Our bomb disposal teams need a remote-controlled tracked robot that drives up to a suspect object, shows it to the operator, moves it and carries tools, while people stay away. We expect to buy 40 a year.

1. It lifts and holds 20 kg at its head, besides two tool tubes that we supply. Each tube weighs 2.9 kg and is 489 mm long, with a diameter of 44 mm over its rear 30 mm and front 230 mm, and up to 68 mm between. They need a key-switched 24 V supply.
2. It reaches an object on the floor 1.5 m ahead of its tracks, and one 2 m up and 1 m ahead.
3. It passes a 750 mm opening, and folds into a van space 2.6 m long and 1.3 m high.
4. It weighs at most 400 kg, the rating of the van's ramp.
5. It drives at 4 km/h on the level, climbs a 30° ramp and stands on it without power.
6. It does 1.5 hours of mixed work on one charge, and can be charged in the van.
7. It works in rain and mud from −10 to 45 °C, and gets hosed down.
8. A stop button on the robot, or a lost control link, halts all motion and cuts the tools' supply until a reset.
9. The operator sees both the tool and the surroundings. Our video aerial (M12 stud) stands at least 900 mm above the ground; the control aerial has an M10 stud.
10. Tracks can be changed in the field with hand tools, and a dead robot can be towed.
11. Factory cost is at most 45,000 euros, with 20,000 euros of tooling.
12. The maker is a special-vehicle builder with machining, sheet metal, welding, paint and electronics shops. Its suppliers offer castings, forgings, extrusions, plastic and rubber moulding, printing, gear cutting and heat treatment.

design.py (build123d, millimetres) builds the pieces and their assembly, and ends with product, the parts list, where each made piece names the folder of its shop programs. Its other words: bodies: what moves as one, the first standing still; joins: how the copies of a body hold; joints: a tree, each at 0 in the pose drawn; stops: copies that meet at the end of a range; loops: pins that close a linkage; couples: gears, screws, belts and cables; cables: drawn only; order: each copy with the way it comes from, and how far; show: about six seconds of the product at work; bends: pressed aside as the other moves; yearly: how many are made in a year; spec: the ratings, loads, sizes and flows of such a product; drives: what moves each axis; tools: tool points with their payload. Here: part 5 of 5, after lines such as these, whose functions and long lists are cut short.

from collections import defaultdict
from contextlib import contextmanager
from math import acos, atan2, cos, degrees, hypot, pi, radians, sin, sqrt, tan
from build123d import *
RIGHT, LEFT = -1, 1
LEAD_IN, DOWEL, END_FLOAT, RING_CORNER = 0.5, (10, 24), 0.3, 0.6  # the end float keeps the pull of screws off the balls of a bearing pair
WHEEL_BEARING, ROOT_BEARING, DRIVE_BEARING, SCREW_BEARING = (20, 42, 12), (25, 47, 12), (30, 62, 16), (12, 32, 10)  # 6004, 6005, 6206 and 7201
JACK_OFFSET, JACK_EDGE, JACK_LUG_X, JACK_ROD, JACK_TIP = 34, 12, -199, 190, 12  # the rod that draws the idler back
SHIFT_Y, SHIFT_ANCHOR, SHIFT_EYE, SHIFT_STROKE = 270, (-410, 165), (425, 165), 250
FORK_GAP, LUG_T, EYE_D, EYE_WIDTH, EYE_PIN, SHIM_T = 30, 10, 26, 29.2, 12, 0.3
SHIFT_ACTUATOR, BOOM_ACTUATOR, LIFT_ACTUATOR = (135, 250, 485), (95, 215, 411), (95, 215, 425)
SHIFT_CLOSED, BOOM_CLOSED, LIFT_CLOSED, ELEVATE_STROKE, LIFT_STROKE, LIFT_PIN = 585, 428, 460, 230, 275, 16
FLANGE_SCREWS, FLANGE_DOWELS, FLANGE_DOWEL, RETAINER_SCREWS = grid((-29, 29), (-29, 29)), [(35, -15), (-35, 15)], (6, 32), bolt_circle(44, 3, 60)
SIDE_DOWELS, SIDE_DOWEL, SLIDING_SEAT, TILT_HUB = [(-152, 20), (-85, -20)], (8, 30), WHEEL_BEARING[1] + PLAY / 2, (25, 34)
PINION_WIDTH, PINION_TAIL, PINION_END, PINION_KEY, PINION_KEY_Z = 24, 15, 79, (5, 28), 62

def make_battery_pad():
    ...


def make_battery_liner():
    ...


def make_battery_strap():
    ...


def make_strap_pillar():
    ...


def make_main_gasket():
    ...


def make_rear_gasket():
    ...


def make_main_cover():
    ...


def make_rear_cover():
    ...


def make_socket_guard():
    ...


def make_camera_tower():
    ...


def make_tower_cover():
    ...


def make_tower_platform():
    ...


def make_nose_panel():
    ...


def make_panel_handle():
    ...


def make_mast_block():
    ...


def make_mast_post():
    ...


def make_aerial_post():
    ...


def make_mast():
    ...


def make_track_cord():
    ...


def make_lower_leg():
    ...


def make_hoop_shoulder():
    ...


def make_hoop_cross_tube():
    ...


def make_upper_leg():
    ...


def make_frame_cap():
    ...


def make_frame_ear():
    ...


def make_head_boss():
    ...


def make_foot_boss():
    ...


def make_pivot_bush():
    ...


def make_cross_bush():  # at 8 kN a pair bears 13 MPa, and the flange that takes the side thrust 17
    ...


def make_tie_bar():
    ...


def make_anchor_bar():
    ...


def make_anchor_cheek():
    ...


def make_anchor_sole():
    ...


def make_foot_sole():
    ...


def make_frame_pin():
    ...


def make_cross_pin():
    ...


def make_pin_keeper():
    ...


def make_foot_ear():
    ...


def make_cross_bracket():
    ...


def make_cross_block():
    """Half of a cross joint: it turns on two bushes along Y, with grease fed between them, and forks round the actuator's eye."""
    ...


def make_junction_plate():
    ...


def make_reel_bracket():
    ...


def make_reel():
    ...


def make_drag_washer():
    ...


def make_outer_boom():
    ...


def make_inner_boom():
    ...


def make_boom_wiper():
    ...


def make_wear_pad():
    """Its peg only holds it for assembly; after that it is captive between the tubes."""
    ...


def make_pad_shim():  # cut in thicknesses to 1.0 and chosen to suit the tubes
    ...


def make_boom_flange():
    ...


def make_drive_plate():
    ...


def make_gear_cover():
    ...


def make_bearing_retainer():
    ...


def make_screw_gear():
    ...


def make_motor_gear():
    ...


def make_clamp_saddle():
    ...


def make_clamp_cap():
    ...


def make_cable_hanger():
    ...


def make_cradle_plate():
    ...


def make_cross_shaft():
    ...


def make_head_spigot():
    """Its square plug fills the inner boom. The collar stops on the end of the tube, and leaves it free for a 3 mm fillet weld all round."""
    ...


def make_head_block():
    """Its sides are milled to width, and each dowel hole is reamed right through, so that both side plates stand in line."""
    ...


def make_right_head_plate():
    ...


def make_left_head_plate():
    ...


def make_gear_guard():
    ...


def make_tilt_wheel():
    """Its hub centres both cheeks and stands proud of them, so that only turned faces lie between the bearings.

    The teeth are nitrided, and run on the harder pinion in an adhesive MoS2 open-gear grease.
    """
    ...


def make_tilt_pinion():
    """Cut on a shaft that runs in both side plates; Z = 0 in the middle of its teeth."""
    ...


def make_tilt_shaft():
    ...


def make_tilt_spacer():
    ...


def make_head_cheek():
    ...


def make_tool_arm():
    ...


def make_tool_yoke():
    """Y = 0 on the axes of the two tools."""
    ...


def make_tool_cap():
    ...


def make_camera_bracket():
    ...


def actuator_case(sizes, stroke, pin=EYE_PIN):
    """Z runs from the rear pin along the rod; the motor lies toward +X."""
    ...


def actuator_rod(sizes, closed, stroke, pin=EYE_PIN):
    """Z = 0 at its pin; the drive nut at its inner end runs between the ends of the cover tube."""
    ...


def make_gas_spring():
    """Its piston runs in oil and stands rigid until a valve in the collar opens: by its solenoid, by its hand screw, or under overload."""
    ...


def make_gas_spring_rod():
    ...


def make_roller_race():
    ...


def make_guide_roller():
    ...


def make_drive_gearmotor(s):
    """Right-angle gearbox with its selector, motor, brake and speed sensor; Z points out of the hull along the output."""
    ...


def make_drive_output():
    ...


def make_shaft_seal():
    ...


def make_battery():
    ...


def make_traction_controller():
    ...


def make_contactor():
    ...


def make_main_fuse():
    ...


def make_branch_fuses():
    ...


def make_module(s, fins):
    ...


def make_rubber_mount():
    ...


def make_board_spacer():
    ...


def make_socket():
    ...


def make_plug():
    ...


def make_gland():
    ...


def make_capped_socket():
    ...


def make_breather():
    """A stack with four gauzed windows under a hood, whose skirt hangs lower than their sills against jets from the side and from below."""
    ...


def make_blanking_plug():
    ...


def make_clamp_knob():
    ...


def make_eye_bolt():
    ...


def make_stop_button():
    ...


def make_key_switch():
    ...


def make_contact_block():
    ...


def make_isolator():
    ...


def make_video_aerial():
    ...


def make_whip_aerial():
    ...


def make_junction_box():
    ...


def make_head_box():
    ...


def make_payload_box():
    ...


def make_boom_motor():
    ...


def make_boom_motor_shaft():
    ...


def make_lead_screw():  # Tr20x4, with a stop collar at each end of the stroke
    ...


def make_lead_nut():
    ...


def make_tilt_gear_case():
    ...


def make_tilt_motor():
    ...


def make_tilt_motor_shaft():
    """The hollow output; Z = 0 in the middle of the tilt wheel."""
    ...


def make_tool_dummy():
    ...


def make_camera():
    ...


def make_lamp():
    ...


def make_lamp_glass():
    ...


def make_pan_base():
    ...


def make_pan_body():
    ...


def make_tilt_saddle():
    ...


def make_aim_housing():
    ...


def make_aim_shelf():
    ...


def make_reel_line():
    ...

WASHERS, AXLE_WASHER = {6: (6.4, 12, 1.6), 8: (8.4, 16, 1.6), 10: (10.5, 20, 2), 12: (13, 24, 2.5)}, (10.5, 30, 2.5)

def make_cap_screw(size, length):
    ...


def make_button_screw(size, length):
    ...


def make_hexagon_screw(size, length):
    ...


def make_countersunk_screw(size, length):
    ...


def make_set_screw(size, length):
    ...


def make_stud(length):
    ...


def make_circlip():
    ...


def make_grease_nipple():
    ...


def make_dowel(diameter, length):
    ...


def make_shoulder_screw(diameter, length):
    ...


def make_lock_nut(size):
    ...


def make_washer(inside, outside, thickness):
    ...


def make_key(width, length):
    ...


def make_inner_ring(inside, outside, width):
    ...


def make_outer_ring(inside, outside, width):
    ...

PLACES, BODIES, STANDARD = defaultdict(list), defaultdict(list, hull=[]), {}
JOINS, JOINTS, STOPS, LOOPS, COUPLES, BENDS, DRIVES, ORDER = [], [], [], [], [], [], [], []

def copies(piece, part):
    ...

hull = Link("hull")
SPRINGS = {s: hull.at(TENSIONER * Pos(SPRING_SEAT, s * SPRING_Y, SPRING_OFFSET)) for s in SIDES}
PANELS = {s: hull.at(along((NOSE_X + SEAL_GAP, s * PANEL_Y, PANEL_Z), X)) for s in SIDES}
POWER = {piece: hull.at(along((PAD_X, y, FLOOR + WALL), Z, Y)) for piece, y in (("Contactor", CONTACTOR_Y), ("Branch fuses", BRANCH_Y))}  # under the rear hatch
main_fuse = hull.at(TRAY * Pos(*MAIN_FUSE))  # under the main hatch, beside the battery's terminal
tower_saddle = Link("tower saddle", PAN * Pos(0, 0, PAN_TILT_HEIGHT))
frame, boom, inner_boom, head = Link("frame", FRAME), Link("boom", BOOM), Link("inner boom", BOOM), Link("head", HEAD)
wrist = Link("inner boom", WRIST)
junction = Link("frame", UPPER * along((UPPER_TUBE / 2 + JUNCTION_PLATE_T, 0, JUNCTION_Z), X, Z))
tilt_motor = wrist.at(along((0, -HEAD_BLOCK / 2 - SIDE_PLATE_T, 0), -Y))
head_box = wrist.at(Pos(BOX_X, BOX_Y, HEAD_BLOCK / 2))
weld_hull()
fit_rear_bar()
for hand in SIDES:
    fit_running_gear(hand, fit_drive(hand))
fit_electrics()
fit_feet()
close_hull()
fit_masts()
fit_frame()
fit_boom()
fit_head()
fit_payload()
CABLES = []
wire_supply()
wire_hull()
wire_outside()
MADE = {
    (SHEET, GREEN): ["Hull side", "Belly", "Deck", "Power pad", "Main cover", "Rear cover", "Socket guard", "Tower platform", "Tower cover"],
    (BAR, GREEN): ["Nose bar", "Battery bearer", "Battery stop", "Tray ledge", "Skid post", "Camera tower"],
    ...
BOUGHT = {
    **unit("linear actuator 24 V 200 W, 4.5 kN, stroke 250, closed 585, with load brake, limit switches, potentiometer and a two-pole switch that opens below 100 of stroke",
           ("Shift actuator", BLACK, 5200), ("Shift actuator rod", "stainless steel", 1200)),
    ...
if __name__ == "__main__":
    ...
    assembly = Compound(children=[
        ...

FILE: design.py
        *copies("Nose panel", make_nose_panel()),  # Nose panel
        *copies("Panel handle", make_panel_handle()),  # Panel handle
        *copies("Battery liner", make_battery_liner()),  # Battery liner
        *copies("Strap pillar", make_strap_pillar()),  # Strap pillar
        *copies("Battery strap", make_battery_strap()),  # Battery strap
        *copies("Battery pad", make_battery_pad()),  # Battery pad
        *copies("Foot sole", make_foot_sole()),  # Foot sole
        *copies("Foot ear", make_foot_ear()),  # Foot ear
        *copies("Anchor bar", make_anchor_bar()),  # Anchor bar
        *copies("Anchor cheek", make_anchor_cheek()),  # Anchor cheek
        *copies("Anchor sole", make_anchor_sole()),  # Anchor sole
        *copies("Main gasket", make_main_gasket()),  # Main gasket
        *copies("Main cover", make_main_cover()),  # Main cover
        *copies("Rear gasket", make_rear_gasket()),  # Rear gasket
        *copies("Rear cover", make_rear_cover()),  # Rear cover
        *copies("Camera tower", make_camera_tower()),  # Camera tower
        *copies("Tower cover", make_tower_cover()),  # Tower cover
        *copies("Tower platform", make_tower_platform()),  # Tower platform
        *copies("Socket guard", make_socket_guard()),  # Socket guard
        *copies("Mast block", make_mast_block()),  # Mast block
        *copies("Mast post", make_mast_post()),  # Mast post
        *copies("Aerial post", make_aerial_post()),  # Aerial post
        *copies("Mast", make_mast()),  # Mast
        *copies("Hoop cross tube", make_hoop_cross_tube()),  # Hoop cross tube
        *copies("Hoop shoulder", make_hoop_shoulder()),  # Hoop shoulder
        *copies("Lower leg", make_lower_leg()),  # Lower leg
        *copies("Foot boss", make_foot_boss()),  # Foot boss
        *copies("Cross bracket", make_cross_bracket()),  # Cross bracket
        *copies("Tie bar", make_tie_bar()),  # Tie bar
        *copies("Upper leg", make_upper_leg()),  # Upper leg
        *copies("Frame cap", make_frame_cap()),  # Frame cap
        *copies("Frame ear", make_frame_ear()),  # Frame ear
        *copies("Head boss", make_head_boss()),  # Head boss
        *copies("Junction plate", make_junction_plate()),  # Junction plate
        *copies("Reel bracket", make_reel_bracket()),  # Reel bracket
        *copies("Pivot bush", make_pivot_bush()),  # Pivot bush
        *copies("Frame pin", make_frame_pin()),  # Frame pin
        *copies("Cross pin", make_cross_pin()),  # Cross pin
        *copies("Pin keeper", make_pin_keeper()),  # Pin keeper
        *copies("Reel", make_reel()),  # Reel
        *copies("Drag washer", make_drag_washer()),  # Drag washer
        *copies("Outer boom", make_outer_boom()),  # Outer boom
        *copies("Boom flange", make_boom_flange()),  # Boom flange
        *copies("Wear pad", make_wear_pad()),  # Wear pad
        *copies("Pad shim", make_pad_shim()),  # Pad shim
        *copies("Inner boom", make_inner_boom()),  # Inner boom
        *copies("Head spigot", make_head_spigot()),  # Head spigot
        *copies("Boom wiper", make_boom_wiper()),  # Boom wiper
        *copies("Drive plate", make_drive_plate()),  # Drive plate
        *copies("Bearing retainer", make_bearing_retainer()),  # Bearing retainer
        *copies("Screw gear", make_screw_gear()),  # Screw gear
        *copies("Motor gear", make_motor_gear()),  # Motor gear
        *copies("Gear cover", make_gear_cover()),  # Gear cover
        *copies("Clamp saddle", make_clamp_saddle()),  # Clamp saddle
        *copies("Clamp cap", make_clamp_cap()),  # Clamp cap
        *copies("Cable hanger", make_cable_hanger()),  # Cable hanger
        *copies("Cradle plate", make_cradle_plate()),  # Cradle plate
        *copies("Cross shaft", make_cross_shaft()),  # Cross shaft
        *copies("Cross block", make_cross_block()),  # Cross block
        *copies("Cross bush", make_cross_bush()),  # Cross bush
        *copies("Head block", make_head_block()),  # Head block
        *copies("Right head plate", make_right_head_plate()),  # Right head plate
        *copies("Tilt pinion", make_tilt_pinion()),  # Tilt pinion
        *copies("Left head plate", make_left_head_plate()),  # Left head plate
        *copies("Tilt wheel", make_tilt_wheel()),  # Tilt wheel
        *copies("Head cheek", make_head_cheek()),  # Head cheek
        *copies("Tool arm", make_tool_arm()),  # Tool arm
        *copies("Tilt shaft", make_tilt_shaft()),  # Tilt shaft
        *copies("Tilt spacer", make_tilt_spacer()),  # Tilt spacer
        *copies("Gear guard", make_gear_guard()),  # Gear guard
        *copies("Camera bracket", make_camera_bracket()),  # Camera bracket
        *copies("Tool yoke", make_tool_yoke()),  # Tool yoke
        *copies("Tool cap", make_tool_cap()),  # Tool cap
        *copies("Right gearmotor", make_drive_gearmotor(RIGHT)),  # Right gearmotor
        *copies("Right gearmotor output", make_drive_output()),  # Right gearmotor output
        *copies("Shaft seal", make_shaft_seal()),  # Shaft seal
        *copies("Gas spring", make_gas_spring()),  # Gas spring
        *copies("Gas spring rod", make_gas_spring_rod()),  # Gas spring rod
        *copies("Roller race", make_roller_race()),  # Roller race
        *copies("Guide roller", make_guide_roller()),  # Guide roller
        *copies("Track cord", make_track_cord()),  # Track cord
        *copies("Axle washer", make_washer(*AXLE_WASHER)),  # Axle washer
        *copies("Shift actuator", actuator_case(SHIFT_ACTUATOR, SHIFT_STROKE)),  # Shift actuator
        *copies("Shift actuator rod", actuator_rod(SHIFT_ACTUATOR, SHIFT_CLOSED, SHIFT_STROKE)),  # Shift actuator rod
        *copies("Eye shim", make_washer(EYE_PIN + 0.1, 18, SHIM_T)),  # Eye shim
        *copies("Gland", make_gland()),  # Gland
        *copies("Left gearmotor", make_drive_gearmotor(LEFT)),  # Left gearmotor
        *copies("Left gearmotor output", make_drive_output()),  # Left gearmotor output
        *copies("Branch fuses", make_branch_fuses()),  # Branch fuses
        *copies("Contactor", make_contactor()),  # Contactor
        *copies("Main fuse", make_main_fuse()),  # Main fuse
        *copies("Rubber mount", make_rubber_mount()),  # Rubber mount
        *copies("Actuator driver", make_module(RIGHT, fins=8)),  # Actuator driver
        *copies("Main controller", make_module(LEFT, fins=0)),  # Main controller
        *copies("Board spacer", make_board_spacer()),  # Board spacer
        *copies("Traction controller", make_traction_controller()),  # Traction controller
        *copies("Stud", make_stud(30)),  # Stud
        *copies("Jack rod", make_stud(JACK_ROD)),  # Jack rod
        *copies("Circlip", make_circlip()),  # Circlip
        *copies("Grease nipple", make_grease_nipple()),  # Grease nipple
        *copies("Battery", make_battery()),  # Battery
        *copies("Socket", make_socket()),  # Socket
        *copies("Plug", make_plug()),  # Plug
        *copies("Breather", make_breather()),  # Breather
        *copies("Charging socket", make_capped_socket()),  # Charging socket
        *copies("Stop button", make_stop_button()),  # Stop button
        *copies("Payload key", make_key_switch()),  # Payload key
        *copies("Contact block", make_contact_block()),  # Contact block
        *copies("Blanking plug", make_blanking_plug()),  # Blanking plug
        *copies("Clamp knob", make_clamp_knob()),  # Clamp knob
        *copies("Isolator", make_isolator()),  # Isolator
        *copies("Pan base", make_pan_base()),  # Pan base
        *copies("Pan body", make_pan_body()),  # Pan body
        *copies("Tilt saddle", make_tilt_saddle()),  # Tilt saddle
        *copies("Camera", make_camera()),  # Camera
        *copies("Lamp", make_lamp()),  # Lamp
        *copies("Lamp glass", make_lamp_glass()),  # Lamp glass
        *copies("Whip aerial", make_whip_aerial()),  # Whip aerial
        *copies("Video aerial", make_video_aerial()),  # Video aerial
        *copies("Junction box", make_junction_box()),  # Junction box
        *copies("Reel line", make_reel_line()),  # Reel line
        *copies("Lift actuator", actuator_case(LIFT_ACTUATOR, LIFT_STROKE, LIFT_PIN)),  # Lift actuator
        *copies("Lift actuator rod", actuator_rod(LIFT_ACTUATOR, LIFT_CLOSED, LIFT_STROKE, LIFT_PIN)),  # Lift actuator rod
        *copies("Lead screw", make_lead_screw()),  # Lead screw
        *copies("Lead nut", make_lead_nut()),  # Lead nut
        *copies("Boom motor", make_boom_motor()),  # Boom motor
        *copies("Boom motor shaft", make_boom_motor_shaft()),  # Boom motor shaft
        *copies("Eye bolt", make_eye_bolt()),  # Eye bolt
        *copies("Boom actuator", actuator_case(BOOM_ACTUATOR, ELEVATE_STROKE)),  # Boom actuator
        *copies("Boom actuator rod", actuator_rod(BOOM_ACTUATOR, BOOM_CLOSED, ELEVATE_STROKE)),  # Boom actuator rod
        *copies("Tilt gear case", make_tilt_gear_case()),  # Tilt gear case
        *copies("Tilt motor shaft", make_tilt_motor_shaft()),  # Tilt motor shaft
        *copies("Tilt motor", make_tilt_motor()),  # Tilt motor
        *copies("Head box", make_head_box()),  # Head box
        *copies("Payload box", make_payload_box()),  # Payload box
        *copies("Payload socket", make_capped_socket()),  # Payload socket
        *copies("Aim housing", make_aim_housing()),  # Aim housing
        *copies("Aim shelf", make_aim_shelf()),  # Aim shelf
        *copies("Tool dummy", make_tool_dummy()),  # Tool dummy
        *copies("Button screw M8x20", make_button_screw(8, 20)),  # Button screw M8x20
        *copies("Bearing 6206 inner", make_inner_ring(*DRIVE_BEARING)),  # Bearing 6206 inner
        *copies("Bearing 6206 outer", make_outer_ring(*DRIVE_BEARING)),  # Bearing 6206 outer
        *copies("Key 8x40", make_key(8, 40)),  # Key 8x40
        *copies("Cap screw M8x40", make_cap_screw(8, 40)),  # Cap screw M8x40
        *copies("Cap screw M6x16", make_cap_screw(6, 16)),  # Cap screw M6x16
        *copies("Button screw M10x20", make_button_screw(10, 20)),  # Button screw M10x20
        *copies("Cap screw M8x20", make_cap_screw(8, 20)),  # Cap screw M8x20
        *copies("Bearing 6004 inner", make_inner_ring(*WHEEL_BEARING)),  # Bearing 6004 inner
        *copies("Bearing 6004 outer", make_outer_ring(*WHEEL_BEARING)),  # Bearing 6004 outer
        *copies("Bearing 6005 inner", make_inner_ring(*ROOT_BEARING)),  # Bearing 6005 inner
        *copies("Bearing 6005 outer", make_outer_ring(*ROOT_BEARING)),  # Bearing 6005 outer
        *copies("Button screw M8x25", make_button_screw(8, 25)),  # Button screw M8x25
        *copies("Countersunk screw M8x25", make_countersunk_screw(8, 25)),  # Countersunk screw M8x25
        *copies("Shoulder screw 12x40", make_shoulder_screw(12, 40)),  # Shoulder screw 12x40
        *copies("Countersunk screw M6x30", make_countersunk_screw(6, 30)),  # Countersunk screw M6x30
        *copies("Cap screw M5x12", make_cap_screw(5, 12)),  # Cap screw M5x12
        *copies("Button screw M4x10", make_button_screw(4, 10)),  # Button screw M4x10
        *copies("Cap screw M3x6", make_cap_screw(3, 6)),  # Cap screw M3x6
        *copies("Button screw M6x12", make_button_screw(6, 12)),  # Button screw M6x12
        *copies("Washer M6", make_washer(*WASHERS[6])),  # Washer M6
        *copies("Button screw M6x16", make_button_screw(6, 16)),  # Button screw M6x16
        *copies("Cap screw M10x45", make_cap_screw(10, 45)),  # Cap screw M10x45
        *copies("Set screw M6x10", make_set_screw(6, 10)),  # Set screw M6x10
        *copies("Cap screw M5x10", make_cap_screw(5, 10)),  # Cap screw M5x10
        *copies("Shoulder screw 12x80", make_shoulder_screw(12, 80)),  # Shoulder screw 12x80
        *copies("Hexagon screw M8x25", make_hexagon_screw(8, 25)),  # Hexagon screw M8x25
        *copies("Washer M8", make_washer(*WASHERS[8])),  # Washer M8
        *copies("Washer M10", make_washer(*WASHERS[10])),  # Washer M10
        *copies("Lock nut M10", make_lock_nut(10)),  # Lock nut M10
        *copies("Shoulder screw 16x60", make_shoulder_screw(16, 60)),  # Shoulder screw 16x60
        *copies("Washer M12", make_washer(*WASHERS[12])),  # Washer M12
        *copies("Lock nut M12", make_lock_nut(12)),  # Lock nut M12
        *copies("Countersunk screw M4x8", make_countersunk_screw(4, 8)),  # Countersunk screw M4x8
        *copies("Cap screw M5x35", make_cap_screw(5, 35)),  # Cap screw M5x35
        *copies("Button screw M8x35", make_button_screw(8, 35)),  # Button screw M8x35
        *copies("Bearing 7201 inner", make_inner_ring(*SCREW_BEARING)),  # Bearing 7201 inner
        *copies("Bearing 7201 outer", make_outer_ring(*SCREW_BEARING)),  # Bearing 7201 outer
        *copies("Key 4x16", make_key(4, 16)),  # Key 4x16
        *copies("Cap screw M4x35", make_cap_screw(4, 35)),  # Cap screw M4x35
        *copies("Cap screw M8x35", make_cap_screw(8, 35)),  # Cap screw M8x35
        *copies("Shoulder screw 16x120", make_shoulder_screw(16, 120)),  # Shoulder screw 16x120
        *copies("Shoulder screw 12x50", make_shoulder_screw(12, 50)),  # Shoulder screw 12x50
        *copies("Button screw M6x25", make_button_screw(6, 25)),  # Button screw M6x25
        *copies("Button screw M5x12", make_button_screw(5, 12)),  # Button screw M5x12
        *copies("Button screw M8x30", make_button_screw(8, 30)),  # Button screw M8x30
        *copies("Cap screw M8x45", make_cap_screw(8, 45)),  # Cap screw M8x45
        *copies("Lock nut M8", make_lock_nut(8)),  # Lock nut M8
        *copies("Cap screw M8x55", make_cap_screw(8, 55)),  # Cap screw M8x55
        *copies("Button screw M6x20", make_button_screw(6, 20)),  # Button screw M6x20
        *copies("Cap screw M6x40", make_cap_screw(6, 40)),  # Cap screw M6x40
        *copies("Cap screw M6x30", make_cap_screw(6, 30)),  # Cap screw M6x30
        *copies("Cap screw M8x25", make_cap_screw(8, 25)),  # Cap screw M8x25
        *copies("Cap screw M12x40", make_cap_screw(12, 40)),  # Cap screw M12x40
        *copies("Button screw M6x35", make_button_screw(6, 35)),  # Button screw M6x35
        *copies("Key 5x28", make_key(*PINION_KEY)),  # Key 5x28
        *copies("Dowel 10x24", make_dowel(*DOWEL)),  # Dowel 10x24
        *copies("Dowel 6x32", make_dowel(*FLANGE_DOWEL)),  # Dowel 6x32
        *copies("Dowel 8x30", make_dowel(*SIDE_DOWEL)),  # Dowel 8x30
    ])

product = {
    "name": "Tracked bomb disposal robot",
    "yearly": 40,
    "pieces": {**{piece: {"folder": piece.lower().replace(" ", "_"), "material": material, "finish": finish} for (material, finish), pieces in MADE.items() for piece in pieces},
               **BOUGHT, **STANDARD},
    "bodies": BODIES,
    "joins": JOINS,
    "joints": JOINTS,
    "stops": STOPS,
    "loops": LOOPS,
    "couples": COUPLES,
    "bends": BENDS,
    "drives": DRIVES,
    # From the potentiometers and encoders the controller holds the shift within 150 while the tool point is beyond x = 2000, and the reverse.
    # Switches in the shift actuators and the boom motor enforce it by wire.
    # Within that limit the robot tips with no less than 31 kg. The limit is not part of the listed ranges
    "tools": [{"on": "Tool arm-1", "at": head.point(300, 0, 0), "payload_kg": 20}],
    "cables": CABLES,
    "order": ORDER,
    "show": [
        {"move": {"lift": -19, "elevate": -49, "right track": 240, "left track": 240, "right shift": -12, "left shift": -12}, "seconds": 2},
        {"move": {"lift": 25, "elevate": -20, "head tilt": -25}, "seconds": 2},
        {"move": {"extend": 500, "aim tilt": -15, "camera pan": -30, "camera tilt": -15}, "seconds": 1.5},
        {"move": dict.fromkeys(("extend", "lift", "elevate", "head tilt", "aim tilt", "camera pan", "camera tilt", "right shift", "left shift"), 0), "seconds": 1.5},
    ],
    "spec": {"grams": 300000, "volts": 24},
}
